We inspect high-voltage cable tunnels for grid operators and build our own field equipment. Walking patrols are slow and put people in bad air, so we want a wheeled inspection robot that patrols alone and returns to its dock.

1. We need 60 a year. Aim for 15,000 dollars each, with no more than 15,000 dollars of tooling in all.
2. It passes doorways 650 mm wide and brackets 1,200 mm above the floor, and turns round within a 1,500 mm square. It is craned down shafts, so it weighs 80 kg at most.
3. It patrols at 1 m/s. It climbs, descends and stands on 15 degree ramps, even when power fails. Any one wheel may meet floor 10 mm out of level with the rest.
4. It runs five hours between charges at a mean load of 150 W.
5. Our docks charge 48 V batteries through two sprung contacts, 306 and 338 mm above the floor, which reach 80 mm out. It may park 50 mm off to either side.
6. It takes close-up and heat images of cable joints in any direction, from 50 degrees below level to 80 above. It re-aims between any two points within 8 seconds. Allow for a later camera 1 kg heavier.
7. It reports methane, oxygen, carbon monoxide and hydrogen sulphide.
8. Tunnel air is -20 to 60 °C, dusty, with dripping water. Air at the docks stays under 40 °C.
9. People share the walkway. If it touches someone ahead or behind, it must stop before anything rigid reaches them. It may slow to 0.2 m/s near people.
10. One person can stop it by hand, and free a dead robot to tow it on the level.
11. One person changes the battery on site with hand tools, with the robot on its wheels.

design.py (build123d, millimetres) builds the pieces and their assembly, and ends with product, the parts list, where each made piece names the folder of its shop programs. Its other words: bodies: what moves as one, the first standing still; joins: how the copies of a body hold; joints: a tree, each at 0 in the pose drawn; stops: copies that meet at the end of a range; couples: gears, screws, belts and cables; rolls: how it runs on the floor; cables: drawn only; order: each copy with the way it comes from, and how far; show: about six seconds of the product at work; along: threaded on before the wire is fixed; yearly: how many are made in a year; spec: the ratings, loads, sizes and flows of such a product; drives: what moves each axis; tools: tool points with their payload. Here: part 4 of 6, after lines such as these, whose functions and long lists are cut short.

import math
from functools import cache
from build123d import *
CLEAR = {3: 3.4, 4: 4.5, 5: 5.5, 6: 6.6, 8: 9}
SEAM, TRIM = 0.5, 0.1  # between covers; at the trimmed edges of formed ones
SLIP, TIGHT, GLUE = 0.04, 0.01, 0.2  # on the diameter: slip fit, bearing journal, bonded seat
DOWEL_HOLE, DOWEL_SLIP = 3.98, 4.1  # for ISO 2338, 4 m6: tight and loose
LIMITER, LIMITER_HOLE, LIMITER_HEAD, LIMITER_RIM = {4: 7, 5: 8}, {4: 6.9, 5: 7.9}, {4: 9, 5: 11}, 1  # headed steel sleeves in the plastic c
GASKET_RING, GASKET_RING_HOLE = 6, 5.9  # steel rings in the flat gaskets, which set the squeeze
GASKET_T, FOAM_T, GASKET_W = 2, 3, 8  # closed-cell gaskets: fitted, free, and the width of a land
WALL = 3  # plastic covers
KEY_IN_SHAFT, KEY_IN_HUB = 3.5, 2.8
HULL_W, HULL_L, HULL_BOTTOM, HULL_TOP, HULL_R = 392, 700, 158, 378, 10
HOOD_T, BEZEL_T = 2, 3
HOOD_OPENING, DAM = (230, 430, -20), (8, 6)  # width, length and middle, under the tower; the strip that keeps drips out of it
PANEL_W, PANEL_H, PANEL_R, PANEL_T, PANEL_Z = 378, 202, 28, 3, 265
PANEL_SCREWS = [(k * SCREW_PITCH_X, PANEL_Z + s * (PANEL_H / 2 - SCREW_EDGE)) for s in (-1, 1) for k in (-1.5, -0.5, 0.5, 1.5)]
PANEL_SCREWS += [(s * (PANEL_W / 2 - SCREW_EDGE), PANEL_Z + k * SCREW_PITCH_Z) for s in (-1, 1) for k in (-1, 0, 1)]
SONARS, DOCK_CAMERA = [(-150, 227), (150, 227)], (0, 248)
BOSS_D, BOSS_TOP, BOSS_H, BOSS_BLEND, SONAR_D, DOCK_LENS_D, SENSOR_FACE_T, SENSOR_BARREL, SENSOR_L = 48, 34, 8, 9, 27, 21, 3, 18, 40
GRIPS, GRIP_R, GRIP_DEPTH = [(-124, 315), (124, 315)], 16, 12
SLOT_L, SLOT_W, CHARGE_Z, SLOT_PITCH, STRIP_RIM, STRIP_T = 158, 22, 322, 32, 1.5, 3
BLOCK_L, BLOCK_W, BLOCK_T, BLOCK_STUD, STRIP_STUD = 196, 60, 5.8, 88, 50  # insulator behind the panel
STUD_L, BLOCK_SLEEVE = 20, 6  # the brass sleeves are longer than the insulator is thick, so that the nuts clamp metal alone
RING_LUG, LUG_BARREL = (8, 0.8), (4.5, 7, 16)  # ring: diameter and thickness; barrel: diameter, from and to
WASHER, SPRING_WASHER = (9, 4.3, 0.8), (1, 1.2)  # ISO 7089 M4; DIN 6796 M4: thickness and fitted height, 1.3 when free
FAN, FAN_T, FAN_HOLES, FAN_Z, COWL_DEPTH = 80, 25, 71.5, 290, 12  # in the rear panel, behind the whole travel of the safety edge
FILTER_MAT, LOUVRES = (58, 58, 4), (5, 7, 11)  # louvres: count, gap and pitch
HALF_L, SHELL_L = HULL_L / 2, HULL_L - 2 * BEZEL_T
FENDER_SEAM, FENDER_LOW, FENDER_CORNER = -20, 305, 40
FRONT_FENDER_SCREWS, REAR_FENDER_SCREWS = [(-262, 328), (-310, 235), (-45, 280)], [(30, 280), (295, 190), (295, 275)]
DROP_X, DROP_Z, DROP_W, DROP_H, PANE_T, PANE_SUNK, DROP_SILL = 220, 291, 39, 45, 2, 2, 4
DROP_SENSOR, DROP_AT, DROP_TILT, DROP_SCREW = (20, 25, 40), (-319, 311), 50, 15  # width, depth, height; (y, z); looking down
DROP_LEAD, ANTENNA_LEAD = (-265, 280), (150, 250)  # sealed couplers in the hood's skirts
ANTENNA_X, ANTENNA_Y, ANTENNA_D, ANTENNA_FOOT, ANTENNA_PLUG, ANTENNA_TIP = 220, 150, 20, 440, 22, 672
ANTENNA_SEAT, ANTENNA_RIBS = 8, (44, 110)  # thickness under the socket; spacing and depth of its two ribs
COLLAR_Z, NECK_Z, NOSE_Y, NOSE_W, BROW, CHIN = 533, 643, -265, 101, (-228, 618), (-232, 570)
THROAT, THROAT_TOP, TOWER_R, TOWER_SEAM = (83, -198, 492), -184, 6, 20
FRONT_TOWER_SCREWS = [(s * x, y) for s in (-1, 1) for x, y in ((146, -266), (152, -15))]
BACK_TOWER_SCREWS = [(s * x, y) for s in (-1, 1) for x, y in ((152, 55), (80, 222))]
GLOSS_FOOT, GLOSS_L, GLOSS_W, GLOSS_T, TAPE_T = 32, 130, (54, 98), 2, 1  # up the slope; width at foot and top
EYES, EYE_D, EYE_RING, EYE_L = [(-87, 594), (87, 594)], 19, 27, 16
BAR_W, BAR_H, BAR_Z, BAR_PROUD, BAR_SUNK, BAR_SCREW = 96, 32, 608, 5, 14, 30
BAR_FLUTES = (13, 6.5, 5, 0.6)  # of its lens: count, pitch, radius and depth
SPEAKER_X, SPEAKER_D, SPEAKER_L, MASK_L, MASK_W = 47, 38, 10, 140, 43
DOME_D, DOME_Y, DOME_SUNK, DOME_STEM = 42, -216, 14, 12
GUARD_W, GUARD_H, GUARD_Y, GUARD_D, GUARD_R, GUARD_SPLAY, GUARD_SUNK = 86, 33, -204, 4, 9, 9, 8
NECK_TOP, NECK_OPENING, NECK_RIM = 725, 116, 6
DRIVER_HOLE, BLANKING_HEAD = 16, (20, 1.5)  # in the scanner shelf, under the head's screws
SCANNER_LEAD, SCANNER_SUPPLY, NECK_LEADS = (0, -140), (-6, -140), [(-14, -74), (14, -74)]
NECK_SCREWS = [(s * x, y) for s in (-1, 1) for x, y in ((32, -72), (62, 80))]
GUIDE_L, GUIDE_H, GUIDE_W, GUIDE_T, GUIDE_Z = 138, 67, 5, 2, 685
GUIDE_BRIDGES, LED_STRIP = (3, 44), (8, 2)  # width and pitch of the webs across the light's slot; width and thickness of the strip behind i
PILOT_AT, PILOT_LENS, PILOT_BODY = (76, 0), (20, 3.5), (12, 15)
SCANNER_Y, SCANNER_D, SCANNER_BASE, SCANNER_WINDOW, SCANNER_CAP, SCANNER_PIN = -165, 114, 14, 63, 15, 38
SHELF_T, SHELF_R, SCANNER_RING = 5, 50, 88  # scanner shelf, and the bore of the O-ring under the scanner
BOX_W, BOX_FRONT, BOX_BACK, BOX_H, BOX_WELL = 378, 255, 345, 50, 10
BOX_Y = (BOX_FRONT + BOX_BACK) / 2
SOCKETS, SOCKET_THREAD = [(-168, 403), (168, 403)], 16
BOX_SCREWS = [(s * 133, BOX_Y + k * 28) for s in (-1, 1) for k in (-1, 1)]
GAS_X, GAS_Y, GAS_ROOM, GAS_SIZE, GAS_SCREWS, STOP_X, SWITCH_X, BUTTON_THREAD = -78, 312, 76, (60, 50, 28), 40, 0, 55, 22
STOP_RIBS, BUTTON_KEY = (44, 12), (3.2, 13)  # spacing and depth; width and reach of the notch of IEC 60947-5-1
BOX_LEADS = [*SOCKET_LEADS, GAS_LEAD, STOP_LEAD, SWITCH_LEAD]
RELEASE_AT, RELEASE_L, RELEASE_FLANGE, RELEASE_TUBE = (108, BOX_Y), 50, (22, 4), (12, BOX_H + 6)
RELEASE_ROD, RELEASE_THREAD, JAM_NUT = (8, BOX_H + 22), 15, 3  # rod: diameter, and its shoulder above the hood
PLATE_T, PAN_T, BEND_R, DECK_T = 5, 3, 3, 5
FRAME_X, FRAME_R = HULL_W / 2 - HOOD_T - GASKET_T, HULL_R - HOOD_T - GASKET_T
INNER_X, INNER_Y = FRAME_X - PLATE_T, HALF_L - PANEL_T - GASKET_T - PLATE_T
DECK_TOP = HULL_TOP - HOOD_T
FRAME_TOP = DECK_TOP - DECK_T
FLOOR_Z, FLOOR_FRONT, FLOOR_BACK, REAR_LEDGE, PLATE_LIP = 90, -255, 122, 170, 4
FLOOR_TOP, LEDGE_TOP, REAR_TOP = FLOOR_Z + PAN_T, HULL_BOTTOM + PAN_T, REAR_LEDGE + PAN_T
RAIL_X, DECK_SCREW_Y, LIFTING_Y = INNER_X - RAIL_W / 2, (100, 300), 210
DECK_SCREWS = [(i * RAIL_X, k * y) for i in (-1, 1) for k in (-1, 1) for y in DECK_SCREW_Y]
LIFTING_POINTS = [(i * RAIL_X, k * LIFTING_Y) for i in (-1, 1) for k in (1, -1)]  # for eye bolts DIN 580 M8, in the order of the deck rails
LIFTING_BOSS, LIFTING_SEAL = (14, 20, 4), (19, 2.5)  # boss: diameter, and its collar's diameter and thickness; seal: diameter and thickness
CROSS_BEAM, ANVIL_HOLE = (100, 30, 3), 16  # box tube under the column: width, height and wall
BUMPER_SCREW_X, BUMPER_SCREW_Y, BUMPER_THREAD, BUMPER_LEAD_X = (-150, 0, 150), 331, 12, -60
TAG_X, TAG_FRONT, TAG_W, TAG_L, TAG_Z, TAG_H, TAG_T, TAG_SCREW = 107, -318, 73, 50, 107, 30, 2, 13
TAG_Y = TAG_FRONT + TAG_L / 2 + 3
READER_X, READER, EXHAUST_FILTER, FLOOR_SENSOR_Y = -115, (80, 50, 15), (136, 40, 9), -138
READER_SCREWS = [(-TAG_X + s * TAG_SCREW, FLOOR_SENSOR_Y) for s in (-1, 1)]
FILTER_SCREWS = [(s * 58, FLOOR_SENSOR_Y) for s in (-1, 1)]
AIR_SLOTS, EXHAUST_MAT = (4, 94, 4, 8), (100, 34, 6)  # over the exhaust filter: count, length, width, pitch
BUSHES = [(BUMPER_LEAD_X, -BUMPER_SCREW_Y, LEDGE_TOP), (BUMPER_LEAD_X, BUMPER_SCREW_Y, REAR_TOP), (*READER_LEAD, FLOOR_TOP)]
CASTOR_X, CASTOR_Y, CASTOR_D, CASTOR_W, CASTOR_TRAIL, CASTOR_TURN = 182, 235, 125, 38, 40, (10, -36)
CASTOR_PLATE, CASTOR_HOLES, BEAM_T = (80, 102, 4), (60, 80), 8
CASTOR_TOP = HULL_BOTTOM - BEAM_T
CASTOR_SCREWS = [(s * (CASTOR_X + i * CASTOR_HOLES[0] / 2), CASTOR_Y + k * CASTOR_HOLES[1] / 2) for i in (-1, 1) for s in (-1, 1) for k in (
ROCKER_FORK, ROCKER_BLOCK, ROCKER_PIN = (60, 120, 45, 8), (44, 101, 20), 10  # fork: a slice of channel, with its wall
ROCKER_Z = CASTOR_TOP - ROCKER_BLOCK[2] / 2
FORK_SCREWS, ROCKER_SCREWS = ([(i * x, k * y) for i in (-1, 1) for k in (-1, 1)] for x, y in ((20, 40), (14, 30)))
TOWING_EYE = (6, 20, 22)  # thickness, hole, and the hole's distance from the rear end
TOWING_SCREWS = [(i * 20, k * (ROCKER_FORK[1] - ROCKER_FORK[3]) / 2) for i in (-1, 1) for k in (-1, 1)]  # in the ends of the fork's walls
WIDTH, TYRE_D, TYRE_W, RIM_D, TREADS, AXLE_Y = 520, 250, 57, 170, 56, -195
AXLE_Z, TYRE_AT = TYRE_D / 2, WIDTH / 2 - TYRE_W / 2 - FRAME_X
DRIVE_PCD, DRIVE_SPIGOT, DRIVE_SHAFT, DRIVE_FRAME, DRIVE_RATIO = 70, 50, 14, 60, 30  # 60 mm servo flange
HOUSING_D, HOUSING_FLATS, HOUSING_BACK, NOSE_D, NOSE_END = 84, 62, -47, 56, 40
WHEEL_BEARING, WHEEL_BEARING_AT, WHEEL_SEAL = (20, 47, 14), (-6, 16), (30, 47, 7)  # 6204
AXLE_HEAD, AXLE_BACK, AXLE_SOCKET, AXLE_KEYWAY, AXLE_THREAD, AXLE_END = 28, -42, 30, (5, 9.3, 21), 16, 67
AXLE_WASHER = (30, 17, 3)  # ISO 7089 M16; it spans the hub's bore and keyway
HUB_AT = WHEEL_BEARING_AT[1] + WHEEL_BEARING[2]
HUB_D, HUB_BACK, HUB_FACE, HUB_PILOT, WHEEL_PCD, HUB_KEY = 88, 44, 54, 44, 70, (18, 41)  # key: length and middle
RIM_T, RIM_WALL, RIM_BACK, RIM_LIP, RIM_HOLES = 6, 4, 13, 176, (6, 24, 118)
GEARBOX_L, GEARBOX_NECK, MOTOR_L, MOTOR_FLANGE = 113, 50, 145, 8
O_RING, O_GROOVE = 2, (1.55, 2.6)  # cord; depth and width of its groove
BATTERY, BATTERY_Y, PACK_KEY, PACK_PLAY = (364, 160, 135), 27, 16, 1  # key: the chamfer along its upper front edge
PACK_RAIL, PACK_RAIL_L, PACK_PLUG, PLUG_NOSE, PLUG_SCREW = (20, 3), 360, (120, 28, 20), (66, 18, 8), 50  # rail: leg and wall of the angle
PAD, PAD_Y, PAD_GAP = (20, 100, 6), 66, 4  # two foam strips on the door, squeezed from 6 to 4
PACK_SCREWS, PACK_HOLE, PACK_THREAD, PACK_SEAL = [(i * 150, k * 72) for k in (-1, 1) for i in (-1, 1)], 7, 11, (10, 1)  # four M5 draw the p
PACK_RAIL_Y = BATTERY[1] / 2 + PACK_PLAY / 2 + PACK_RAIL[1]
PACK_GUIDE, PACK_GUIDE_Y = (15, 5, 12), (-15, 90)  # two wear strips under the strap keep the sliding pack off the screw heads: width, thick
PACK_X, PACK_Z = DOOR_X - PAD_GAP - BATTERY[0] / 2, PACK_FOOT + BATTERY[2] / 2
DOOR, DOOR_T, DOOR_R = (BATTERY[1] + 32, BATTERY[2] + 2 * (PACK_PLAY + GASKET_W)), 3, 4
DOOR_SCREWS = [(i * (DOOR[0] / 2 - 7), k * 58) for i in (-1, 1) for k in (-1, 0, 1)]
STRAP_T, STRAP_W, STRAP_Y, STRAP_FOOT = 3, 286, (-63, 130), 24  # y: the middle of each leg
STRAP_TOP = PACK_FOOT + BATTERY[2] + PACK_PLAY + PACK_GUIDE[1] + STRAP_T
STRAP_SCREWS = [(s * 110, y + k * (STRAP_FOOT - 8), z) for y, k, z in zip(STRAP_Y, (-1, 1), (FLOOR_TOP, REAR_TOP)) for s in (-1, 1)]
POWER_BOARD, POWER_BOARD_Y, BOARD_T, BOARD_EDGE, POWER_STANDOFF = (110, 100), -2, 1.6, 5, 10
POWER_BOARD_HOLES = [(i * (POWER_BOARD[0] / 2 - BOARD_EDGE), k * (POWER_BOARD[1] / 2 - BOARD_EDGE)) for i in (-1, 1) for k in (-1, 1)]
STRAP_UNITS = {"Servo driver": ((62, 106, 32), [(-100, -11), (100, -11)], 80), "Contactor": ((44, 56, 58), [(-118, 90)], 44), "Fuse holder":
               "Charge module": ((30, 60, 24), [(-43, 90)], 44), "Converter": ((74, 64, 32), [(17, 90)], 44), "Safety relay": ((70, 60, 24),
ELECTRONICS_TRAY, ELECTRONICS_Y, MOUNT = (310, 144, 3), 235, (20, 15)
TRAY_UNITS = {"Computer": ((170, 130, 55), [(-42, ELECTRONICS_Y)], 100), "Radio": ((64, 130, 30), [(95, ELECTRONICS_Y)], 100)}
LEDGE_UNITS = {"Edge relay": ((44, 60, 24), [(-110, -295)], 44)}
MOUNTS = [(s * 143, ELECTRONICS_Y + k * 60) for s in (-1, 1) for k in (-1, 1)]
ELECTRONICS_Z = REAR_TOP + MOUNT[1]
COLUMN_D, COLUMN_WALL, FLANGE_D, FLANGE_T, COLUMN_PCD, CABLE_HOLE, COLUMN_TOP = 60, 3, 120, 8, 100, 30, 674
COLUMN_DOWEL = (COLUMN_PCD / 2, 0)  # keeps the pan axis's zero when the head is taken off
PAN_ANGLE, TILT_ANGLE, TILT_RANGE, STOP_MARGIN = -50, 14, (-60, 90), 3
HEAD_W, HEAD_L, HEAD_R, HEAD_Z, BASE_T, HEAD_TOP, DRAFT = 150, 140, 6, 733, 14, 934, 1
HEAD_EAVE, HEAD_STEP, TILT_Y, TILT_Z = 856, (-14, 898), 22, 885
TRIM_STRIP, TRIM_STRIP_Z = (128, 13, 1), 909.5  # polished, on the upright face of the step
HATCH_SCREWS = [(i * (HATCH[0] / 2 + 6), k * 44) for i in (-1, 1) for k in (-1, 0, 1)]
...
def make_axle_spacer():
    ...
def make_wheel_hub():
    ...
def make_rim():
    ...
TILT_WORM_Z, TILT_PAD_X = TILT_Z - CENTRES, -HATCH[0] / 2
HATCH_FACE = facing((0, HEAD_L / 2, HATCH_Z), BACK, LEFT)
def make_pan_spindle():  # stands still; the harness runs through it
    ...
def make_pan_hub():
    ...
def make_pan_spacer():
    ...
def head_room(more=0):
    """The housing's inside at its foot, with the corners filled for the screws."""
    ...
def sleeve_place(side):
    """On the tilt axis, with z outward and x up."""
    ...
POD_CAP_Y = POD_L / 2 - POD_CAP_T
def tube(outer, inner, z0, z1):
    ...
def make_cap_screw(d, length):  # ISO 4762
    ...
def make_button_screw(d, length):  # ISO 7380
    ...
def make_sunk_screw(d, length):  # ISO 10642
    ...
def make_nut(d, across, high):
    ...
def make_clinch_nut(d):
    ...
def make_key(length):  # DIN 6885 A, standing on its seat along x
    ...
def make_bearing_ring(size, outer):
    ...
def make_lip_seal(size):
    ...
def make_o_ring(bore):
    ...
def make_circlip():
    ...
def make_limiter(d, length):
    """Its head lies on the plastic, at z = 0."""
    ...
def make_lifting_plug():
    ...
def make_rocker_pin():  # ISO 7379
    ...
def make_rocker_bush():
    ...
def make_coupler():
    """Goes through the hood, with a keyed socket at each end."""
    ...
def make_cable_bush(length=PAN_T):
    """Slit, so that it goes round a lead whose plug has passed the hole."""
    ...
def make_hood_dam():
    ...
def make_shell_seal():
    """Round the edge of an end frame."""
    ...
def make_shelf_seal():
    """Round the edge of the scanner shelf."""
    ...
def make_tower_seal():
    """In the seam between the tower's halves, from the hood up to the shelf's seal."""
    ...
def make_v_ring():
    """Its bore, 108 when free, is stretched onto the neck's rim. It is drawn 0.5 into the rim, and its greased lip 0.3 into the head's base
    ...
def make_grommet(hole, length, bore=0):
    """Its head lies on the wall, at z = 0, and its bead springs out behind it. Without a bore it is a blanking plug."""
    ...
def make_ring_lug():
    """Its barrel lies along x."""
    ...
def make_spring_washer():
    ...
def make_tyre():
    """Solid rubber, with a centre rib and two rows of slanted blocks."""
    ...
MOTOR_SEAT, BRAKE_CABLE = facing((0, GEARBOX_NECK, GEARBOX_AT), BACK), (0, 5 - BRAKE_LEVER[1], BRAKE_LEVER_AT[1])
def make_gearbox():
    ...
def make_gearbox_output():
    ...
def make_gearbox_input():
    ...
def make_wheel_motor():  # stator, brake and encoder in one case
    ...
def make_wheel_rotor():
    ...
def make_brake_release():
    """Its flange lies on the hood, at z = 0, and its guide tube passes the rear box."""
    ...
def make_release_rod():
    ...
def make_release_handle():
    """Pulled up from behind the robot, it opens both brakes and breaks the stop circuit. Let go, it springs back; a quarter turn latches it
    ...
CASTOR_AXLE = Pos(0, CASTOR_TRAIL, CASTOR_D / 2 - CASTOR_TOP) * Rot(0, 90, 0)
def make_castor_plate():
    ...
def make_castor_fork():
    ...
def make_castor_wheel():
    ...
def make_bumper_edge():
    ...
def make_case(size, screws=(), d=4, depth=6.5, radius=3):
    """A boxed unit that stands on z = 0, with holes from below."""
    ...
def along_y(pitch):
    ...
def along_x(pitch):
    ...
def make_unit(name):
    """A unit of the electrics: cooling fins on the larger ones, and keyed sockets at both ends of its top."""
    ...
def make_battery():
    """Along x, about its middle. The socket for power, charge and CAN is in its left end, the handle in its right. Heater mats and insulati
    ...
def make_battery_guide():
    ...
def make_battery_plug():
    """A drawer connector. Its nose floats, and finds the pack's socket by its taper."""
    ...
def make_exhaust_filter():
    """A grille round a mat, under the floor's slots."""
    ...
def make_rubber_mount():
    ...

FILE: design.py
def make_barrel_sensor(face_d):
    with BuildPart() as sensor:
        revolve(half_section(steps(BOSS_H - SENSOR_L, (SENSOR_BARREL, BOSS_H - SENSOR_FACE_T), (face_d, BOSS_H))), Axis.Z)
        holes([facing((0, 0, BOSS_H))], 0.8 * face_d if face_d == SONAR_D else 8, 0.6)
    return sensor.part


def make_fan():
    with BuildPart() as fan:
        add(make_case((FAN, FAN, FAN_T), square(FAN_HOLES), CLEAR[4], FAN_T, 4))
        holes([facing((0, 0, FAN_T))], FAN - 4, FAN_T)
        Cylinder(16, FAN_T - 2, align=ON_BASE)
        with Locations(*[Rot(0, 0, k * 360 / 7) * Pos(26, 0, FAN_T / 2) * Rot(40, 0, 0) for k in range(7)]):
            Box(22, 18, 1.2)
        with PolarLocations(27, 4, 45):
            Box(26, 3, 2, align=ON_BASE)
    return fan.part


def make_drop_sensor():
    with BuildPart() as sensor:
        Box(*DROP_SENSOR)
        holes([facing((DROP_SENSOR[0] / 2, 0, s * DROP_SCREW), RIGHT) for s in (-1, 1)], CLEAR[3], DROP_SENSOR[0])
        holes([facing((0, -DROP_SENSOR[1] / 2, z), FRONT) for z in (0, 12)], 8, 1)
    return sensor.part


def make_antenna_foot():
    with BuildPart() as foot:
        revolve(half_section(steps(-16, (SOCKET_THREAD, 0), (ANTENNA_D + 6, 4), (ANTENNA_D, ANTENNA_FOOT - ANTENNA_PLUG - FENDER_LOW))), Axis.Z)
    return foot.part


def make_antenna_plug():  # the coupling nut of the rod's N plug
    with BuildPart() as plug:
        revolve(half_section(steps(-ANTENNA_PLUG, (ANTENNA_D - 4, 4 - ANTENNA_PLUG), (ANTENNA_D - 1, -4), (ANTENNA_D - 4, 0))), Axis.Z)
    return plug.part


def make_antenna():
    top = ANTENNA_TIP - ANTENNA_FOOT
    with BuildPart() as rod:
        revolve(half_section(steps(0, (ANTENNA_D - 1, top - 19), (ANTENNA_D + 2, top)), 0, 1.5), Axis.Z)
    return rod.part


def make_service_socket():
    """With its rubber cap on, and the cap's tether above it."""
    with BuildPart() as socket:
        revolve(half_section(steps(-18, (SOCKET_THREAD, 0), (21, 2), (19, 14)), 0, 1), Axis.Z)
        with BuildSketch(Plane.XY.offset(2)):
            with Locations((0, 13)):
                SlotOverall(16, 7, rotation=90)
        extrude(amount=10)
    return socket.part


def make_switch_body():
    with BuildPart() as body:
        revolve(half_section(steps(-44, (BUTTON_THREAD - 1, -14), (BUTTON_THREAD, 0), (30, 9))), Axis.Z)
        Box(BUTTON_KEY[1] - 0.3, BUTTON_KEY[0] - 0.4, WALL - SEAM, align=(Align.MIN, Align.CENTER, Align.MAX))
    return body.part


def make_stop_button():
    with BuildPart() as button:
        revolve(Plane.XZ * outline([(0, 9), (9, 9), (9, 17), (20, 17), (20, 28), (0, 30)], [0, 0, 0, 1, 6, 0]), Axis.Z)
    return button.part


def make_switch_knob():
    with BuildPart() as knob:
        add(tube(26, 0, 9, 13))
        with Locations((0, 0, 13)):
            Box(7, 24, 12, align=ON_BASE)
    return knob.part


def make_eye():
    with BuildPart() as eye:
        revolve(half_section(steps(-EYE_L, (EYE_D, 0)), steps(-EYE_L, (0, -2), (9, 0))), Axis.Z)
    return eye.part


def make_light_bar():
    with BuildPart() as bar:
        add(make_case((BAR_W, BAR_H, BAR_SUNK + BAR_PROUD), along_x(2 * BAR_SCREW), 3, 6, 5))
        fillet(bar.edges().group_by(Axis.Z)[-1], 3)
        count, pitch, radius, depth = BAR_FLUTES
        with Locations((0, 0, BAR_SUNK + BAR_PROUD + radius - depth)):
            with GridLocations(pitch, 0, count, 1):
                Cylinder(radius, BAR_H, rotation=(90, 0, 0), mode=Mode.SUBTRACT)
    return bar.part


def make_status_light():  # a ring of LEDs behind the light guide
    with BuildPart() as ring:
        extrude(light_ring(LED_STRIP[0] - GUIDE_W), -LED_STRIP[1])
    return ring.part


def make_pilot_lamp():
    with BuildPart() as lamp:
        revolve(half_section(steps(-PILOT_BODY[1], (PILOT_BODY[0], 0), PILOT_LENS), 0, 0), Axis.Z)
        fillet(lamp.edges().sort_by(Axis.Z)[-1], 2.5)
    return lamp.part


def make_speaker():
    with BuildPart() as speaker:
        revolve(half_section(steps(-SPEAKER_L, (SPEAKER_D, 1.5)), steps(-SPEAKER_L, (0, 0.5), (SPEAKER_D - 6, 1.5))), Axis.Z)
    return speaker.part


def make_dome_camera():
    with BuildPart() as dome:
        Sphere(DOME_D / 2, arc_size1=0, align=ON_BASE)
        revolve(half_section(steps(-DOME_SUNK - 12, (DOME_STEM, -DOME_SUNK), (DOME_D, 0)), 0, 0), Axis.Z)
    return dome.part


def make_scanner():
    top = SCANNER_BASE + SCANNER_WINDOW
    with BuildPart() as scanner:
        revolve(Plane.XZ * outline([(d / 2, z) for d, z in [(0, 0), *steps(0, (SCANNER_D, SCANNER_BASE), (SCANNER_D - 6, top), (SCANNER_D, top + SCANNER_CAP)), (0, top + SCANNER_CAP)]], [0, 0, 0, 0, 0, 0, 5, 0]), Axis.Z)
        holes([facing((0, 0, 0), DOWN)], 6, 10)
        holes(at_height(along_x(2 * SCANNER_PIN), 0, DOWN), DOWEL_SLIP, 6)
        add(tube(SCANNER_RING + O_RING + O_GROOVE[1], SCANNER_RING + O_RING - O_GROOVE[1], 0, O_GROOVE[0]), mode=Mode.SUBTRACT)
    return scanner.part


# ---------------------------------------------------------------- bought units of the head

def make_stepper():
    with BuildPart() as motor:
        with BuildSketch():
            Rectangle(STEPPER, STEPPER)
            chamfer(vertices(), 4)
        extrude(amount=-STEPPER_L)
        bosses([facing((0, 0, 2))], STEPPER_SPIGOT, 2)
        holes([facing((0, 0, 2))], STEPPER_SHAFT + 0.1, STEPPER_L - 1)
        holes([facing((0, 0, -8.95))], 26, 30.1)
        holes(at_height(square(STEPPER_HOLES), 0), 3, 5)
        with Locations((0, STEPPER / 2, STEPPER_PLUG)):  # keyed socket
            Box(16, 8, 6, mode=Mode.SUBTRACT)
    return motor.part


def shaft_flat(d, depth, start):
    with Locations((d / 2 - depth, 0, start)):
        Box(d, d, HEAD_W, align=(Align.MIN, Align.CENTER, Align.MIN), mode=Mode.SUBTRACT)


def make_stepper_rotor():
    with BuildPart() as rotor:
        revolve(half_section(steps(4 - STEPPER_L, (STEPPER_SHAFT, -39), (25.6, -9), (STEPPER_SHAFT, 23))), Axis.Z)
        shaft_flat(STEPPER_SHAFT, 0.5, 8)
    return rotor.part


def pulley_d(teeth):
    return teeth * BELT_PITCH / math.pi - 0.51


PULLEY_SCREW, PULLEY_HUB = BELT_W + 4.5, 18


def make_pulley(teeth, bore):
    """The belt runs from z = 0 up."""
    d = pulley_d(teeth)
    with BuildPart() as pulley:
        revolve(half_section(steps(-1.3, (d + 4, -0.3), (d, BELT_W + 0.3), (max(d + 4, PULLEY_HUB), BELT_W + 1.3), (PULLEY_HUB + 0.2, BELT_W + 8)), bore, 0), Axis.Z)
        holes(at_height(bolt_circle(d - 0.4, teeth, 0), BELT_W + 0.3), 1.1, BELT_W + 0.6)
        holes([facing((PULLEY_HUB / 2 + 1, 0, PULLEY_SCREW), RIGHT)], 3, PULLEY_HUB / 2 + 1)
    return pulley.part


def make_belt():
    """From the worm's pulley at the origin to the motor's, along y."""
    small, large = (pulley_d(teeth) / 2 for teeth in PULLEY_TEETH)
    lean = (large - small) / BELT_SPAN
    with BuildPart() as belt:
        for more, mode in ((0.8, Mode.ADD), (0, Mode.SUBTRACT)):
            low, high = ((r * math.sqrt(1 - lean**2), y + r * lean) for r, y in ((large + more, 0), (small + more, BELT_SPAN)))
            with BuildSketch():
                with BuildLine():
                    Line(low, high)
                    ThreePointArc(high, (0, BELT_SPAN + small + more), (-high[0], high[1]))
                    Line((-high[0], high[1]), (-low[0], low[1]))
                    ThreePointArc((-low[0], low[1]), (0, -large - more), low)
                make_face()
            extrude(amount=BELT_W, dir=UP, mode=mode)
    return belt.part


def make_slip_ring():
    """From z = 0 down. The capsule stands on its core alone; the head only takes it round by its ear."""
    with BuildPart() as capsule:
        with BuildSketch():
            SlotCenterPoint([v / 2 for v in RING_EAR], RING_EAR, 9)
            cut_circles([RING_EAR], 3)
        extrude(amount=-5.5)
        revolve(half_section(steps(-RING_L, (RING_D, 0)), [*steps(-RING_L, (SPINDLE_BORE + 0.1, 3.95 - RING_L), (18.1, -5.95), (0, 0))], 0), Axis.Z)
    return capsule.part


def make_ring_bobbin():
    with BuildPart() as bobbin:
        revolve(half_section(steps(-5, (3, 0), RING_BOBBIN), steps(-5, (0, RING_BOBBIN[1] - 5), (3, RING_BOBBIN[1])), 0), Axis.Z)
    return bobbin.part


def make_video_coupler():
    """Two keyed sockets toward the slip ring, and two toward the hatch."""
    width, length, height = VIDEO_COUPLER
    with BuildPart() as coupler:
        add(make_case(VIDEO_COUPLER, radius=1))
        with Locations(*[(i * width / 4, k * length / 2, height / 2) for i in (-1, 1) for k in (-1, 1)]):
            Box(9, 8, 5, mode=Mode.SUBTRACT)
    return coupler.part


def make_slip_ring_core():
    with BuildPart() as core:
        revolve(half_section(steps(-RING_L - 12, (SPINDLE_BORE, 4 - RING_L), (18, -6))), Axis.Z)
    return core.part


def make_read_head():
    with BuildPart() as head:
        add(make_case(READ_HEAD, along_y(2 * READ_SCREW), 3, 6, 1))
        holes([facing((READ_HEAD[0] / 2, y, READ_HEAD[2] - READ_HOLES), RIGHT) for _, y in along_y(2 * READ_SCREW)], CLEAR[3], READ_HEAD[0])
    return head.part


def make_pillar(length, stud):
    """A hexagon spacer M4, with a stud below and 10 of thread in its top."""
    with BuildPart() as pillar:
        add(make_nut(4, 7, length))
        add(tube(4, 0, -stud, length - 10))
    return pillar.part


def make_housing_seal():
    with BuildPart() as cord:
        path = head_room(1.6 + O_GROOVE[1] / 2).outer_wire()
        with BuildSketch(Plane(path @ 0, z_dir=path % 0)):
            Circle(O_RING / 2)
        sweep(path=path)
    return cord.part


def make_camera(lens_d, body):
    """Looks along -y, on a foot with two threads."""
    width, length, height = body
    with BuildPart() as camera:
        add(Pos(0, 0, CAMERA_SHELF) * make_case((36, 2 * CAMERA_SCREW + 12, 12), along_y(2 * CAMERA_SCREW)))
        with Locations((0, length / 2 - 30, 0)):
            Box(width, length, height)
        front = 6 - POD_CAP_Y
        revolve(facing((0, 0, 0), FRONT) * half_section(steps(29, (lens_d - 6, -front - 18), (lens_d, -front)), steps(29, (0, -front - 3), (lens_d - 6, -front))), Axis.Y)
        with Locations(*[(0, length - 30 + 5 * k, 0) for k in (1, 2)]):  # board stack
            Box(width - 6, 1.6, height - 6)
        bosses([facing((x, length - 20, z), BACK) for x, z in square(width - 14)], 4, 11)
    return camera.part


def make_wiper_motor():
    with BuildPart() as motor:
        with BuildSketch():
            SlotOverall(2 * WIPER_SCREW + 8, 12)
            cut_circles(along_x(2 * WIPER_SCREW), CLEAR[3])
        extrude(amount=-3)
        add(tube(16, 0, -34, 0))
        holes([facing((0, 0, 0))], WIPER_SHAFT + 0.1, 5)
        holes([facing((0, 0, -3.95))], 12.1, 10.1)
    return motor.part


WIPER_REACH = POD_SPIGOT + POD_CAP_T + WIPER_LIFT


def make_wiper_shaft():
    with BuildPart() as shaft:
        revolve(half_section(steps(-14, (12, -4), (WIPER_SHAFT, WIPER_REACH + WIPER_HUB[1]))), Axis.Z)
        shaft_flat(WIPER_SHAFT, 0.5, WIPER_REACH)
    return shaft.part


def make_wiper_blade():
    """It rocks on a saddle in its middle. Its lip is drawn 0.2 into the glass that it presses on."""
    with BuildPart() as blade:
        extrude(Plane.YZ.offset(WIPER_BLADE[0]) * outline(both_sides([(0.3, -WIPER_LIFT - 0.2), (0.6, -2), (2, -1.5), (2, 0)])), WIPER_BLADE[1] - WIPER_BLADE[0], dir=RIGHT)
        with Locations((sum(WIPER_BLADE) / 2, 0, 0)):
            Box(8, 4, WIPER_ARM[2] - LEAF_DROP, align=ON_BASE)
    return blade.part


def make_led_module():
    with BuildPart() as module:
        revolve(half_section(steps(-LED_L - 4, (LED_D, -4))), Axis.Z)
    return module.part


# ---------------------------------------------------------------- places

SIDES = (-1, 1)
FLIP = Rot(180, 0, 0)
ENDS = [facing((0, PANEL_T - HALF_L, 0), FRONT), facing((0, HALF_L - PANEL_T, 0), BACK, LEFT)]  # on the panels' inner faces, z outward
DRIVES = [facing((s * FRAME_X, AXLE_Y, AXLE_Z), (s, 0, 0), (0, s, 0)) for s in SIDES]
CASTORS = [Pos(s * CASTOR_X, CASTOR_Y, CASTOR_TOP) for s in SIDES]
FORKS = [place * Rot(0, 0, turn) for place, turn in zip(CASTORS, CASTOR_TURN)]
BUMPERS = [Rot(0, 0, turn) * Pos(0, BUMPER_SCREW_Y, HULL_BOTTOM) for turn in (180, 0)]
SONAR_PLACES = [end * Pos(x, z, PANEL_T) for end in ENDS for x, z in SONARS]
DOCK_PLACE, CHARGER = ENDS[0] * Pos(*DOCK_CAMERA, PANEL_T), ENDS[0] * Pos(0, CHARGE_Z, 0)
STRIPS = [CHARGER * Pos(0, s * SLOT_PITCH / 2, 0) for s in SIDES]
STRIP_STUDS = [place * Pos(s * STRIP_STUD, 0, 0) for place in STRIPS for s in SIDES]
BLOCK_STUDS = [CHARGER * Pos(s * BLOCK_STUD, 0, 0) for s in SIDES]
LUGS = [stud * FLIP * Pos(0, 0, BLOCK_SLEEVE + LIMITER_RIM) * Rot(0, 0, 180) for stud in STRIP_STUDS[::3]]  # one on each strip, at opposite ends
PACK_SEATS = at_height([(x, BATTERY_Y + y) for x, y in PACK_SCREWS], FLOOR_Z, DOWN)
DROP_PADS = [drop_sensor_place(s) * facing((0, 0, k * DROP_SCREW), (-s, 0, 0)) for s in SIDES for k in SIDES]
SOCKET_PLACES = [facing((x, BOX_FRONT, z), FRONT) for x, z in SOCKETS]
BUTTONS = at_height([(STOP_X, BOX_Y), (SWITCH_X, BOX_Y)], HULL_TOP + BOX_H)
ANTENNAS = at_height([(s * ANTENNA_X, ANTENNA_Y) for s in SIDES], FENDER_LOW)
FENDER_SEATS = [facing((s * HULL_W / 2, y, z), (s, 0, 0)) for s in SIDES for y, z in FRONT_FENDER_SCREWS + REAR_FENDER_SCREWS]
SCANNER = Pos(0, SCANNER_Y, NECK_Z)
ROCKER = facing((0, CASTOR_Y, ROCKER_Z), BACK)
DOORS = [door_place(s) for s in SIDES]
RELEASE = Pos(*RELEASE_AT, HULL_TOP)
DROP_COUPLERS, COAX_COUPLERS = ([facing((s * HULL_W / 2, *at), (s, 0, 0)) for s in SIDES] for at in (DROP_LEAD, ANTENNA_LEAD))
BOX_COUPLERS = at_height(BOX_LEADS, HULL_TOP)
COVER_SEATS = at_height(FRONT_TOWER_SCREWS + BACK_TOWER_SCREWS + BOX_SCREWS, HULL_TOP + WALL)

PAN = Rot(0, 0, PAN_ANGLE)
TILT = PAN * Pos(0, TILT_Y, TILT_Z) * Rot(-TILT_ANGLE, 0, 0)
CARRIERS = [PAN * Pos(CENTRES, 0, PAN_WORM_Z), PAN * Pos(TILT_WORM_X, TILT_Y, TILT_WORM_Z)]
WORM_AXES = [carrier * facing((0, 0, 0), belt_side) for carrier, belt_side in zip(CARRIERS, (BACK, FRONT))]
WORM_RATIOS = (TEETH, -TEETH)
WORMS = [axis * Rot(0, 0, to_wheel + ratio * angle) for axis, to_wheel, ratio, angle in zip(WORM_AXES, (180, 90), WORM_RATIOS, (PAN_ANGLE, TILT_ANGLE))]
MOTOR_PLATES = [axis * Pos(0, 0, CARRIER[1] / 2) * Rot(0, 0, 180) for axis in WORM_AXES]
BEARING_CAPS = [axis * Pos(0, 0, -CARRIER[1] / 2) * FLIP for axis in WORM_AXES]
STEPPERS = [plate * Pos(0, BELT_SPAN, 0) for plate in MOTOR_PLATES]
WORM_PULLEYS = [worm * Pos(0, 0, PULLEY_AT) for worm in WORMS]
MOTOR_PULLEYS = [motor * Pos(0, 0, PULLEY_AT - CARRIER[1] / 2) for motor in STEPPERS]
WHEELS = [Pos(0, 0, PAN_WORM_Z), TILT * facing((TILT_WORM_X, 0, 0), LEFT, UP)]
SHAFT = TILT * facing((0, 0, 0), RIGHT, UP)
SLEEVES = [PAN * sleeve_place(s) for s in SIDES]
SHAFT_ENDS = [TILT * facing((0, 0, 0), (s, 0, 0), UP) for s in SIDES]
PODS = [TILT * Pos(s * POD_X, 0, 0) for s in SIDES]
POD_FRONTS = [pod * facing((0, -POD_CAP_Y, 0), FRONT) for pod in PODS]
POD_BACKS = [pod * facing((0, POD_CAP_Y, 0), BACK) for pod in PODS]
POD_WALLS = [pod * facing((s * POD_W / 2, LAMP_STEM_Y, 0), (s, 0, 0)) for pod, s in zip(PODS, SIDES)]
LAMPS = [TILT * facing((s * LAMP_X, LAMP_FRONT, 0), FRONT, (-s, 0, 0)) for s in SIDES]
WIPER = POD_FRONTS[1] * Pos(*WIPER_AT, -POD_SPIGOT)
WIPER_ARM_PLACE = WIPER * Pos(0, 0, WIPER_REACH) * Rot(0, 0, WIPER_PARK)
HEAD_BOARD_Y = BRACKET_Y - BRACKET_T + HEAD_STANDOFF
HEAD_BOARD_PLACE = PAN * facing((HEAD_BOARD_AT[0], HEAD_BOARD_Y, HEAD_BOARD_AT[1]), BACK, LEFT)
HATCH_PLACE = PAN * HATCH_FACE
TRIM_PLACE = PAN * Pos(0, *HEAD_STEP) * Rot(90 - 2 * DRAFT, 0, 0) * Pos(0, TRIM_STRIP_Z - HEAD_STEP[1], 0)
POWER_BOARD_PLACE = Pos(0, POWER_BOARD_Y, STRAP_TOP + POWER_STANDOFF)
POD_SCREW_PLACES = [pod * Pos(0, s * POD_SCREW_Y, 0) for pod in PODS for s in SIDES]


def on(places, shape, z=0):
    """One copy of the shape at each place, z along that place's axis."""
    return [place * Pos(0, 0, z) * shape for place in places]


def spread(places, points, z=0, turn=Location()):
    return [place * Pos(x, y, z) * turn for place in places for x, y in points]


def key_place(d, z):
    return facing((d / 2 - KEY_IN_SHAFT, 0, z), RIGHT, UP)


def radial(r, z, way=1):
    return facing((way * r, 0, z), (way, 0, 0))


if __name__ == "__main__":
    assembly = Compound(children=[
        # frame
        Location() * make_floor_pan(),  # Floor pan-1
        *on([facing((x, 0, 0), RIGHT) for x in (-FRAME_X, INNER_X)], make_side_plate()),  # Side plate
        *on(ENDS, make_end_frame(), -GASKET_T - PLATE_T),  # End frame
        Pos(0, 0, FRAME_TOP) * make_cross_beam(),  # Cross beam-1
        *on([Pos(s * RAIL_X, 0, FRAME_TOP) * Rot(0, 0, turn) for s in SIDES for turn in (0, 180)], make_deck_rail()),  # Deck rail
        *on(at_height(LIFTING_POINTS, HULL_TOP), make_lifting_boss()),  # Lifting boss
        *on([Pos(0, BATTERY_Y, FLOOR_TOP) * Rot(0, 0, turn) * Pos(0, -PACK_RAIL_Y) for turn in (0, 180)], make_battery_rail()),  # Battery rail
        Pos(0, 0, DECK_TOP) * make_deck(),  # Deck-1
        *on(at_height(DECK_SCREWS, DECK_TOP), make_sunk_screw(5, 16)),  # Deck screw
        *on(at_height(bolt_circle(COLUMN_PCD), FRAME_TOP - CROSS_BEAM[2], DOWN), make_clinch_nut(6)),  # Deck nut
        # castors, bumpers and the sensors under the floor
        Pos(0, CASTOR_Y, CASTOR_TOP) * make_castor_beam(),  # Castor beam-1
        Pos(0, CASTOR_Y, ROCKER_Z) * make_rocker_block(),  # Rocker block-1
        *on([ROCKER, ROCKER * FLIP], make_rocker_bush(), ROCKER_BLOCK[1] / 2),  # Rocker bush
        *on(spread([Pos(0, CASTOR_Y, HULL_BOTTOM)], ROCKER_SCREWS), make_sunk_screw(6, 20)),  # Rocker block screw
        Pos(0, CASTOR_Y, REAR_LEDGE) * make_rocker_fork(),  # Rocker fork-1
        ROCKER * Pos(0, 0, ROCKER_FORK[1] / 2) * make_rocker_pin(),  # Rocker pin-1
        ROCKER * FLIP * Pos(0, 0, ROCKER_FORK[1] / 2) * make_nut(8, 13, 9.2),  # Rocker nut-1
        *on(spread([Pos(0, CASTOR_Y, REAR_TOP)], FORK_SCREWS), make_button_screw(6, 10)),  # Rocker fork screw
        Pos(0, CASTOR_Y, REAR_LEDGE - ROCKER_FORK[2]) * make_towing_eye(),  # Towing eye-1
        *on(at_height([(x, CASTOR_Y + y) for x, y in TOWING_SCREWS], REAR_LEDGE - ROCKER_FORK[2] - TOWING_EYE[0], DOWN), make_button_screw(4, 16)),  # Towing eye screw
        *on(CASTORS, make_castor_plate()),  # Castor plate
        *on(FORKS, make_castor_fork()),  # Castor fork
        *on([fork * CASTOR_AXLE for fork in FORKS], make_castor_wheel()),  # Castor wheel
        *on(at_height(CASTOR_SCREWS, HULL_BOTTOM), make_button_screw(8, 25)),  # Castor screw
        *on(at_height(CASTOR_SCREWS, CASTOR_TOP - CASTOR_PLATE[2], DOWN), make_nut(8, 13, 9.2)),  # Castor nut
        *on(BUMPERS, make_bumper_rail()),  # Bumper rail
        *on(spread(BUMPERS, [(0, HALF_L - BUMPER_SCREW_Y)]), make_bumper_edge()),  # Bumper edge
        *on(spread(BUMPERS[:1], [(x, 0) for x in BUMPER_SCREW_X]), make_button_screw(5, 12), PAN_T),  # Bumper screw
        *on(spread(BUMPERS[1:], [(x, 0) for x in BUMPER_SCREW_X]), tube(10, CLEAR[5], 0, REAR_LEDGE - HULL_BOTTOM)),  # Bumper spacer
        *on(spread(BUMPERS[1:], [(x, 0) for x in BUMPER_SCREW_X]), make_button_screw(5, 25), REAR_TOP - HULL_BOTTOM),  # Rear bumper screw
        Pos(TAG_X, TAG_Y, HULL_BOTTOM) * make_tag_bracket(),  # Tag bracket-1
        *on(spread([Pos(TAG_X, TAG_Y, HULL_BOTTOM - TAG_T)], along_x(4 * TAG_SCREW), 0, FLIP) + spread([Pos(TAG_X, TAG_Y, TAG_Z + TAG_T)], along_x(2 * TAG_SCREW)), make_clinch_nut(4)),  # Tag bracket nut
        Pos(TAG_X, TAG_Y, LEDGE_TOP) * make_cable_bush(PAN_T + TAG_T),  # Tag lead bush-1
        *on(spread([Pos(TAG_X, TAG_Y, LEDGE_TOP)], along_x(4 * TAG_SCREW)), make_button_screw(4, 8)),  # Tag bracket screw
        Pos(TAG_X, TAG_Y - 3, TAG_Z - TAG_H) * make_case((TAG_W, TAG_L, TAG_H), [(x, 3) for x, _ in along_x(2 * TAG_SCREW)], CLEAR[4], TAG_H),  # Tag reader-1
        *on(spread([Pos(TAG_X, TAG_Y, TAG_Z - TAG_H)], along_x(2 * TAG_SCREW), 0, FLIP), make_cap_screw(4, 35)),  # Tag reader screw
        Pos(READER_X, FLOOR_SENSOR_Y, FLOOR_Z - READER[2]) * make_case(READER, [(x - READER_X, 0) for x, _ in READER_SCREWS], CLEAR[4], READER[2]),  # Floor reader-1
        *on(at_height(READER_SCREWS, FLOOR_TOP), make_clinch_nut(4)),  # Floor reader nut
        *on(at_height(READER_SCREWS, FLOOR_Z - READER[2], DOWN), make_cap_screw(4, 20)),  # Floor reader screw
        facing((0, FLOOR_SENSOR_Y, FLOOR_Z), DOWN) * make_exhaust_filter(),  # Exhaust filter-1
        facing((0, FLOOR_SENSOR_Y, FLOOR_Z), DOWN) * make_case(EXHAUST_MAT, radius=1),  # Exhaust mat-1
        *on(at_height(FILTER_SCREWS, FLOOR_TOP), make_clinch_nut(4)),  # Exhaust filter nut
        *on(at_height(FILTER_SCREWS, FLOOR_Z - EXHAUST_FILTER[2], DOWN), make_button_screw(4, 16)),  # Exhaust filter screw
        *on([facing(bush) for bush in BUSHES], make_cable_bush()),  # Cable bush
        # wheel drives, left and right
        *on(DRIVES, make_bearing_housing()),  # Bearing housing
        *on(DRIVES, make_o_ring(53), -PLATE_T / 2),  # Housing O-ring
        *on(DRIVES, make_axle()),  # Axle
        *on([drive * Pos(0, 0, z) for drive in DRIVES for z in WHEEL_BEARING_AT], make_bearing_ring(WHEEL_BEARING, False)),  # Wheel bearing inner
        *on([drive * Pos(0, 0, z) for drive in DRIVES for z in WHEEL_BEARING_AT], make_bearing_ring(WHEEL_BEARING, True)),  # Wheel bearing outer
        *on(DRIVES, make_axle_spacer(), WHEEL_BEARING_AT[0] + WHEEL_BEARING[2]),  # Axle spacer
        *on(DRIVES, make_circlip(), HUB_AT + 0.05),  # Wheel circlip
        *on(DRIVES, make_lip_seal(WHEEL_SEAL), NOSE_END - WHEEL_SEAL[2]),  # Wheel seal
        *on([drive * key_place(WHEEL_BEARING[0], HUB_KEY[1]) for drive in DRIVES], make_key(HUB_KEY[0])),  # Hub key
        *on(DRIVES, make_wheel_hub()),  # Wheel hub
        *on(DRIVES, tube(*AXLE_WASHER[:2], 0, AXLE_WASHER[2]), HUB_FACE),  # Axle washer
        *on(DRIVES, make_nut(AXLE_THREAD, 24, 8), HUB_FACE + AXLE_WASHER[2]),  # Axle nut
        *on(DRIVES, make_rim()),  # Rim
        *on([facing((s * (FRAME_X + TYRE_AT), AXLE_Y, AXLE_Z), RIGHT) for s in SIDES], make_tyre()),  # Tyre
        *on(spread(DRIVES, bolt_circle(WHEEL_PCD), HUB_FACE + RIM_T), make_button_screw(8, 16)),  # Wheel screw
        *on(DRIVES, make_gearbox()),  # Gearbox
        *on(DRIVES, make_gearbox_output()),  # Gearbox output
        *on([drive * MOTOR_SEAT for drive in DRIVES], make_gearbox_input()),  # Gearbox input
        *on([drive * MOTOR_SEAT for drive in DRIVES], make_wheel_motor()),  # Wheel motor
        *on([drive * MOTOR_SEAT for drive in DRIVES], make_wheel_rotor()),  # Wheel rotor

        *on(spread([drive * MOTOR_SEAT for drive in DRIVES], bolt_circle(DRIVE_PCD), MOTOR_FLANGE), make_cap_screw(5, 16)),  # Motor screw
        *on(spread(DRIVES, bolt_circle(DRIVE_PCD)), make_cap_screw(5, 55)),  # Drive screw
        RELEASE * make_brake_release(),  # Brake release-1
        RELEASE * make_release_rod(),  # Brake release rod-1
        RELEASE * Pos(0, 0, RELEASE_ROD[1]) * make_nut(6, 10, JAM_NUT),  # Handle nut-1
        RELEASE * Pos(0, 0, RELEASE_ROD[1] + JAM_NUT) * make_release_handle(),  # Brake release handle-1
        RELEASE * Pos(0, 0, BOX_H) * make_grommet(SOCKET_THREAD, WALL, RELEASE_TUBE[0] - GLUE),  # Box grommet-1
        RELEASE * FLIP * Pos(0, 0, HOOD_T + DECK_T) * make_nut(SOCKET_THREAD, 20, 4),  # Brake release nut-1
        # battery and electronics
        *on([facing((s * (FRAME_X + GASKET_T / 2), 0, 0), RIGHT) for s in SIDES], make_side_gasket(), -FOAM_T / 2),  # Side gasket
        DOORS[0] * make_plug_door(),  # Plug door-1
        DOORS[0] * FLIP * make_battery_plug(),  # Battery plug-1
        *on(spread(DOORS[:1], along_x(2 * PLUG_SCREW), DOOR_T), make_button_screw(4, 8)),  # Battery plug screw
        DOORS[1] * make_battery_door(),  # Battery door-1
        *on(spread(DOORS, DOOR_SCREWS, DOOR_T), make_button_screw(4, 10)),  # Door screw
        Pos(PACK_X, BATTERY_Y, PACK_Z) * make_battery(),  # Battery-1
        *on(PACK_SEATS, tube(PACK_SEAL[0], CLEAR[5], 0, PACK_SEAL[1])),  # Battery screw seal
        *on(PACK_SEATS, make_button_screw(5, 16), PACK_SEAL[1]),  # Battery screw
        *on([Pos(0, y, STRAP_TOP - STRAP_T) for y in PACK_GUIDE_Y], make_battery_guide()),  # Battery guide
        *on(spread(DOORS[1:], along_x(2 * PAD_Y)), make_battery_pad(), -PAD[2]),  # Battery pad
        Location() * make_battery_strap(),  # Battery strap-1
        *on([facing(screw) for screw in STRAP_SCREWS], make_clinch_nut(5), STRAP_T),  # Strap nut
        *on([facing(screw, DOWN) for screw in STRAP_SCREWS], make_button_screw(5, 10), PAN_T),  # Strap screw
        *on(at_height(STRAP_UNITS["Servo driver"][1], STRAP_TOP), make_unit("Servo driver")),  # Servo driver
        *on(at_height(STRAP_UNITS["Contactor"][1], STRAP_TOP), make_unit("Contactor")),  # Contactor
        *on(at_height(STRAP_UNITS["Fuse holder"][1], STRAP_TOP), make_unit("Fuse holder")),  # Fuse holder
        *on(at_height(STRAP_UNITS["Charge module"][1], STRAP_TOP), make_unit("Charge module")),  # Charge module
        *on(at_height(STRAP_UNITS["Converter"][1], STRAP_TOP), make_unit("Converter")),  # Converter
        *on(at_height(STRAP_UNITS["Safety relay"][1], STRAP_TOP), make_unit("Safety relay")),  # Safety relay
        *on(at_height(unit_screws(STRAP_UNITS), STRAP_TOP - STRAP_T, DOWN), make_button_screw(4, 8)),  # Strap unit screw
        *on(at_height(LEDGE_UNITS["Edge relay"][1], LEDGE_TOP), make_unit("Edge relay")),  # Edge relay
        *on(at_height(unit_screws(LEDGE_UNITS), HULL_BOTTOM, DOWN), make_button_screw(4, 8)),  # Edge relay screw
        *on(spread([POWER_BOARD_PLACE], POWER_BOARD_HOLES), make_nut(3, 5.5, POWER_STANDOFF), -POWER_STANDOFF),  # Power board standoff
        POWER_BOARD_PLACE * make_power_board(),  # Power board-1
        *on(spread([POWER_BOARD_PLACE], POWER_BOARD_HOLES, BOARD_T) + spread([POWER_BOARD_PLACE], POWER_BOARD_HOLES, -POWER_STANDOFF - STRAP_T, FLIP), make_button_screw(3, 6)),  # Power board screw
        *on(at_height(MOUNTS, REAR_TOP), make_rubber_mount()),  # Rubber mount
        Pos(0, ELECTRONICS_Y, ELECTRONICS_Z) * make_electronics_tray(),  # Electronics tray-1
        *on(at_height(MOUNTS, REAR_LEDGE, DOWN) + at_height(MOUNTS, ELECTRONICS_Z + ELECTRONICS_TRAY[2]), make_button_screw(4, 8)),  # Mount screw
        *on(at_height(TRAY_UNITS["Computer"][1], ELECTRONICS_Z + ELECTRONICS_TRAY[2]), make_unit("Computer")),  # Computer
        *on(at_height(TRAY_UNITS["Radio"][1], ELECTRONICS_Z + ELECTRONICS_TRAY[2]), make_unit("Radio")),  # Radio
        *on(at_height(unit_screws(TRAY_UNITS), ELECTRONICS_Z, DOWN), make_button_screw(4, 8)),  # Tray unit screw
        # shell and end panels
        Location() * make_hood(),  # Hood-1
        *on(ENDS, make_bezel(), PANEL_T - BEZEL_T),  # Bezel
        *on(ENDS, make_shell_seal(), -GASKET_T - PLATE_T),  # Shell seal
        *on(DROP_COUPLERS + BOX_COUPLERS[:-1], make_coupler()),  # Signal coupler
        *on(COAX_COUPLERS, make_coupler()),  # Coax coupler
        BOX_COUPLERS[-1] * make_coupler(),  # Power coupler-1
        *on([place * FLIP for place in DROP_COUPLERS + COAX_COUPLERS + BOX_COUPLERS], make_nut(SOCKET_THREAD, 20, 4), HOOD_T),  # Coupler nut
        *on(at_height(LIFTING_POINTS, HULL_TOP), tube(LIFTING_SEAL[0], CLEAR[8], 0, LIFTING_SEAL[1])),  # Lifting point seal
        *on(at_height(LIFTING_POINTS, HULL_TOP), make_lifting_plug(), LIFTING_SEAL[1]),  # Lifting point plug
        Pos(0, HOOD_OPENING[2], HULL_TOP) * make_hood_dam(),  # Hood dam-1
        *on(ENDS, make_panel_gasket(), -(GASKET_T + FOAM_T) / 2),  # Panel gasket
        *on(spread(ENDS, PANEL_SCREWS) + spread(DOORS, DOOR_SCREWS) + spread([HATCH_PLACE], HATCH_SCREWS, GASKET_T), tube(GASKET_RING, CLEAR[4], -GASKET_T, 0)),  # Gasket ring
        ENDS[0] * make_front_panel(),  # Front panel-1
        ENDS[1] * make_rear_panel(),  # Rear panel-1
        *on(spread(ENDS, PANEL_SCREWS, PANEL_T), make_button_screw(4, 10)),  # Panel screw
        *on(SONAR_PLACES, make_sonar_boss()),  # Sonar boss
        *on(SONAR_PLACES, make_barrel_sensor(SONAR_D)),  # Ultrasonic sensor
        DOCK_PLACE * make_camera_boss(),  # Camera boss-1
        DOCK_PLACE * make_barrel_sensor(DOCK_LENS_D),  # Docking camera-1
        *on([place * FLIP for place in (*SONAR_PLACES, DOCK_PLACE)], make_nut(SENSOR_BARREL, 24, 4), PANEL_T),  # Sensor nut
        *on(spread(ENDS[:1], GRIPS), make_grip_cup()),  # Grip cup
        CHARGER * make_charging_block(),  # Charging block-1
        *on(STRIPS, make_charging_strip()),  # Charging strip
        *on([place * FLIP for place in STRIP_STUDS], tube(4, 0, 0, STUD_L), -STRIP_T),  # Strip stud
        *on([place * FLIP for place in BLOCK_STUDS], tube(4, 0, 0, STUD_L), -PANEL_T),  # Panel stud
        *on([place * FLIP for place in STRIP_STUDS + BLOCK_STUDS], make_limiter(4, BLOCK_SLEEVE), BLOCK_SLEEVE),  # Charging sleeve
        *on([place * FLIP for place in STRIP_STUDS[1:3] + BLOCK_STUDS], make_nut(4, 7, 5), BLOCK_SLEEVE + LIMITER_RIM),  # Charging nut
        *on(LUGS, make_ring_lug()),  # Charging lug
        *on(LUGS, tube(*WASHER[:2], 0, WASHER[2]), RING_LUG[1]),  # Lug washer
        *on(LUGS, make_spring_washer(), RING_LUG[1] + WASHER[2]),  # Lug spring washer
        *on(LUGS, make_nut(4, 7, 3.2), RING_LUG[1] + WASHER[2] + SPRING_WASHER[1]),  # Lug nut
        ENDS[1] * Pos(0, FAN_Z, 0) * FLIP * make_fan(),  # Fan-1
        ENDS[1] * Pos(0, FAN_Z, PANEL_T) * make_fan_cowl(),  # Fan cowl-1
        ENDS[1] * Pos(0, FAN_Z, PANEL_T) * make_case(FILTER_MAT, radius=1),  # Inlet mat-1
        *on(spread([ENDS[1] * Pos(0, FAN_Z, 0)], square(FAN_HOLES), PANEL_T + WALL), make_button_screw(4, 40)),  # Fan screw
        *on(spread([ENDS[1] * Pos(0, FAN_Z, 0)], square(FAN_HOLES), -FAN_T, FLIP), make_nut(4, 7, 5)),  # Fan nut
        # fenders
        Location() * make_front_fender_left(),  # Front fender left-1
        Location() * make_front_fender_right(),  # Front fender right-1
        Location() * make_rear_fender_left(),  # Rear fender left-1
        Location() * make_rear_fender_right(),  # Rear fender right-1
        *on(FENDER_SEATS, make_limiter(5, WALL + HOOD_T + GASKET_T), WALL),  # Fender sleeve
        *on(FENDER_SEATS, make_button_screw(5, 16), WALL + LIMITER_RIM),  # Fender screw
        *on([facing((s * DROP_X, PANE_SUNK + PANE_T - HALF_L, DROP_Z), FRONT) for s in SIDES], make_drop_sensor_window()),  # Drop sensor window
        *on([drop_sensor_place(s) for s in SIDES], make_drop_sensor()),  # Drop sensor
        *on(DROP_PADS, tube(4, 3, -4, 0), -DROP_SENSOR[0] / 2),  # Fender insert
        *on(DROP_PADS, make_button_screw(3, 25), DROP_SENSOR[0] / 2),  # Drop sensor screw
        *on(ANTENNAS, make_antenna_foot()),  # Antenna foot
        *on(ANTENNAS, make_antenna_plug(), ANTENNA_FOOT - FENDER_LOW),  # Antenna plug
        *on(ANTENNAS, make_antenna(), ANTENNA_FOOT - FENDER_LOW),  # Antenna
        *on(spread(ANTENNAS, [(0, 0)], -ANTENNA_SEAT, FLIP) + spread(SOCKET_PLACES, [(0, 0)], -WALL, FLIP), make_nut(SOCKET_THREAD, 24, 8)),  # Socket nut
        # rear box
        Location() * make_rear_box(),  # Rear box-1
        *on(COVER_SEATS[8:], make_cap_screw(4, 12), LIMITER_RIM),  # Box screw
        *on(SOCKET_PLACES, make_service_socket()),  # Service socket
        BUTTONS[0] * make_switch_body(),  # Stop switch-1
        BUTTONS[0] * make_stop_button(),  # Stop button-1
        BUTTONS[1] * make_switch_body(),  # Main switch-1
        BUTTONS[1] * make_switch_knob(),  # Main switch knob-1
        *on([place * FLIP for place in BUTTONS], make_nut(BUTTON_THREAD, 27, 5), WALL),  # Switch nut
        facing((GAS_X, GAS_Y, HULL_TOP + BOX_H - WALL), DOWN) * make_case(GAS_SIZE, along_x(GAS_SCREWS)),  # Gas sensor-1
        *on(spread([Pos(GAS_X, GAS_Y, HULL_TOP + BOX_H)], along_x(GAS_SCREWS)), make_button_screw(4, 8)),  # Gas sensor screw
        # column, tower and neck
        Pos(0, 0, DECK_TOP + FLANGE_T) * make_column(),  # Column-1
        *on([Pos(0, 0, z) for z in (DECK_TOP, COLUMN_TOP - FLANGE_T)], make_column_flange()),  # Column flange
        Pos(0, 0, NECK_Z) * make_scanner_shelf(),  # Scanner shelf-1
        *on(at_height(bolt_circle(COLUMN_PCD), DECK_TOP + FLANGE_T), make_cap_screw(6, 25)),  # Column screw
        *on(spread([SCANNER], along_x(2 * SCANNER_PIN)), tube(4, 0, 0, 10), -SHELF_T),  # Scanner dowel
        *on(at_height(NECK_LEADS, NECK_Z), make_cable_bush(SHELF_T)),  # Neck lead bush
        SCANNER * make_scanner(),  # Laser scanner-1
        SCANNER * Pos(0, 0, O_GROOVE[0] - O_RING / 2) * make_o_ring(SCANNER_RING),  # Scanner O-ring-1
        SCANNER * tube(SCANNER_D - 0.5, SCANNER_D - 6, SCANNER_BASE, SCANNER_BASE + SCANNER_WINDOW),  # Scanner window-1
        SCANNER * FLIP * Pos(0, 0, SHELF_T) * make_cap_screw(6, 12),  # Scanner screw-1
        Pos(0, 0, NECK_Z) * make_shelf_seal(),  # Shelf seal-1
        Pos(0, 0, NECK_Z + GASKET_T - FOAM_T) * make_neck_gasket(),  # Neck gasket-1
        Location() * make_neck(),  # Neck-1
        Pos(0, 0, NECK_TOP) * make_v_ring(),  # Neck seal-1
        *on(at_height(bolt_circle(COLUMN_PCD), NECK_Z - SHELF_T, DOWN), make_grommet(DRIVER_HOLE, SHELF_T)),  # Shelf plug
        Pos(*PILOT_AT, NECK_TOP) * make_pilot_lamp(),  # Pilot lamp-1
        *on(at_height(NECK_SCREWS, NECK_Z, DOWN), tube(5, 4, -6, 0)),  # Neck insert
        *on(at_height(NECK_SCREWS, NECK_Z - SHELF_T, DOWN), make_cap_screw(4, 12)),  # Neck screw
        *on([cheek.location for cheek in CHEEKS], make_light_guide()),  # Light guide
        *on([cheek.location for cheek in CHEEKS], make_status_light(), -WALL),  # Status light
        Location() * make_cover_front(),  # Cover front-1
        Location() * make_cover_back(),  # Cover back-1
        Location() * make_collar_front(),  # Collar front-1
        Location() * make_collar_back(),  # Collar back-1
        *on([Pos(0, TOWER_SEAM, 0) * Rot(0, 0, turn) for turn in (180, 0)], make_tower_seal()),  # Tower seal
        *on(COVER_SEATS[:8], make_cap_screw(4, 12), LIMITER_RIM),  # Tower screw
        *on(COVER_SEATS, make_limiter(4, WALL)),  # Cover sleeve
        SLOPE.location * Pos(0, GLOSS_FOOT + GLOSS_L / 2, -GLOSS_T - TAPE_T) * make_case((GLOSS_W[0] - 4, GLOSS_L - 10, TAPE_T)),  # Foam tape-1
        SLOPE.location * make_gloss_panel(),  # Gloss panel-1
        *on(EYE_PLACES, make_eye()),  # Range sensor
        BAR_PLACE * make_light_bar(),  # Light bar-1
        *on(spread([BAR_PLACE * FLIP], along_x(2 * BAR_SCREW), WALL), make_button_screw(3, 8)),  # Light bar screw
        *on(SPEAKER_PLACES, make_speaker()),  # Speaker
        DOME_PLACE * make_dome_camera(),  # Dome camera-1
        DOME_PLACE * FLIP * Pos(0, 0, DOME_SUNK + WALL) * make_nut(DOME_STEM, 18, 6),  # Dome nut-1
        Pos(0, GUARD_Y, COLLAR_Z) * make_dome_guard(),  # Dome guard-1
        # pan axis
        Location() * make_pan_spindle(),  # Pan spindle-1
        Pos(*COLUMN_DOWEL, COLUMN_TOP - 3) * tube(4, 0, 0, 10),  # Spindle dowel-1
        *on(at_height(bolt_circle(COLUMN_PCD), COLUMN_TOP - FLANGE_T, DOWN), make_cap_screw(6, 16)),  # Head screw
        PAN * make_pan_hub(),  # Pan hub-1
        PAN * Pos(0, 0, PAN_HUB_Z + PAN_SEAL[2]) * FLIP * make_lip_seal(PAN_SEAL),  # Pan seal-1
        *on([Pos(0, 0, z) for z in PAN_BEARING_Z], make_bearing_ring(PAN_BEARING, False)),  # Pan bearing inner
        *on([Pos(0, 0, z) for z in PAN_BEARING_Z], make_bearing_ring(PAN_BEARING, True)),  # Pan bearing outer
        Pos(0, 0, PAN_BEARING_Z[0] + PAN_BEARING[2]) * make_pan_spacer(),  # Pan spacer-1
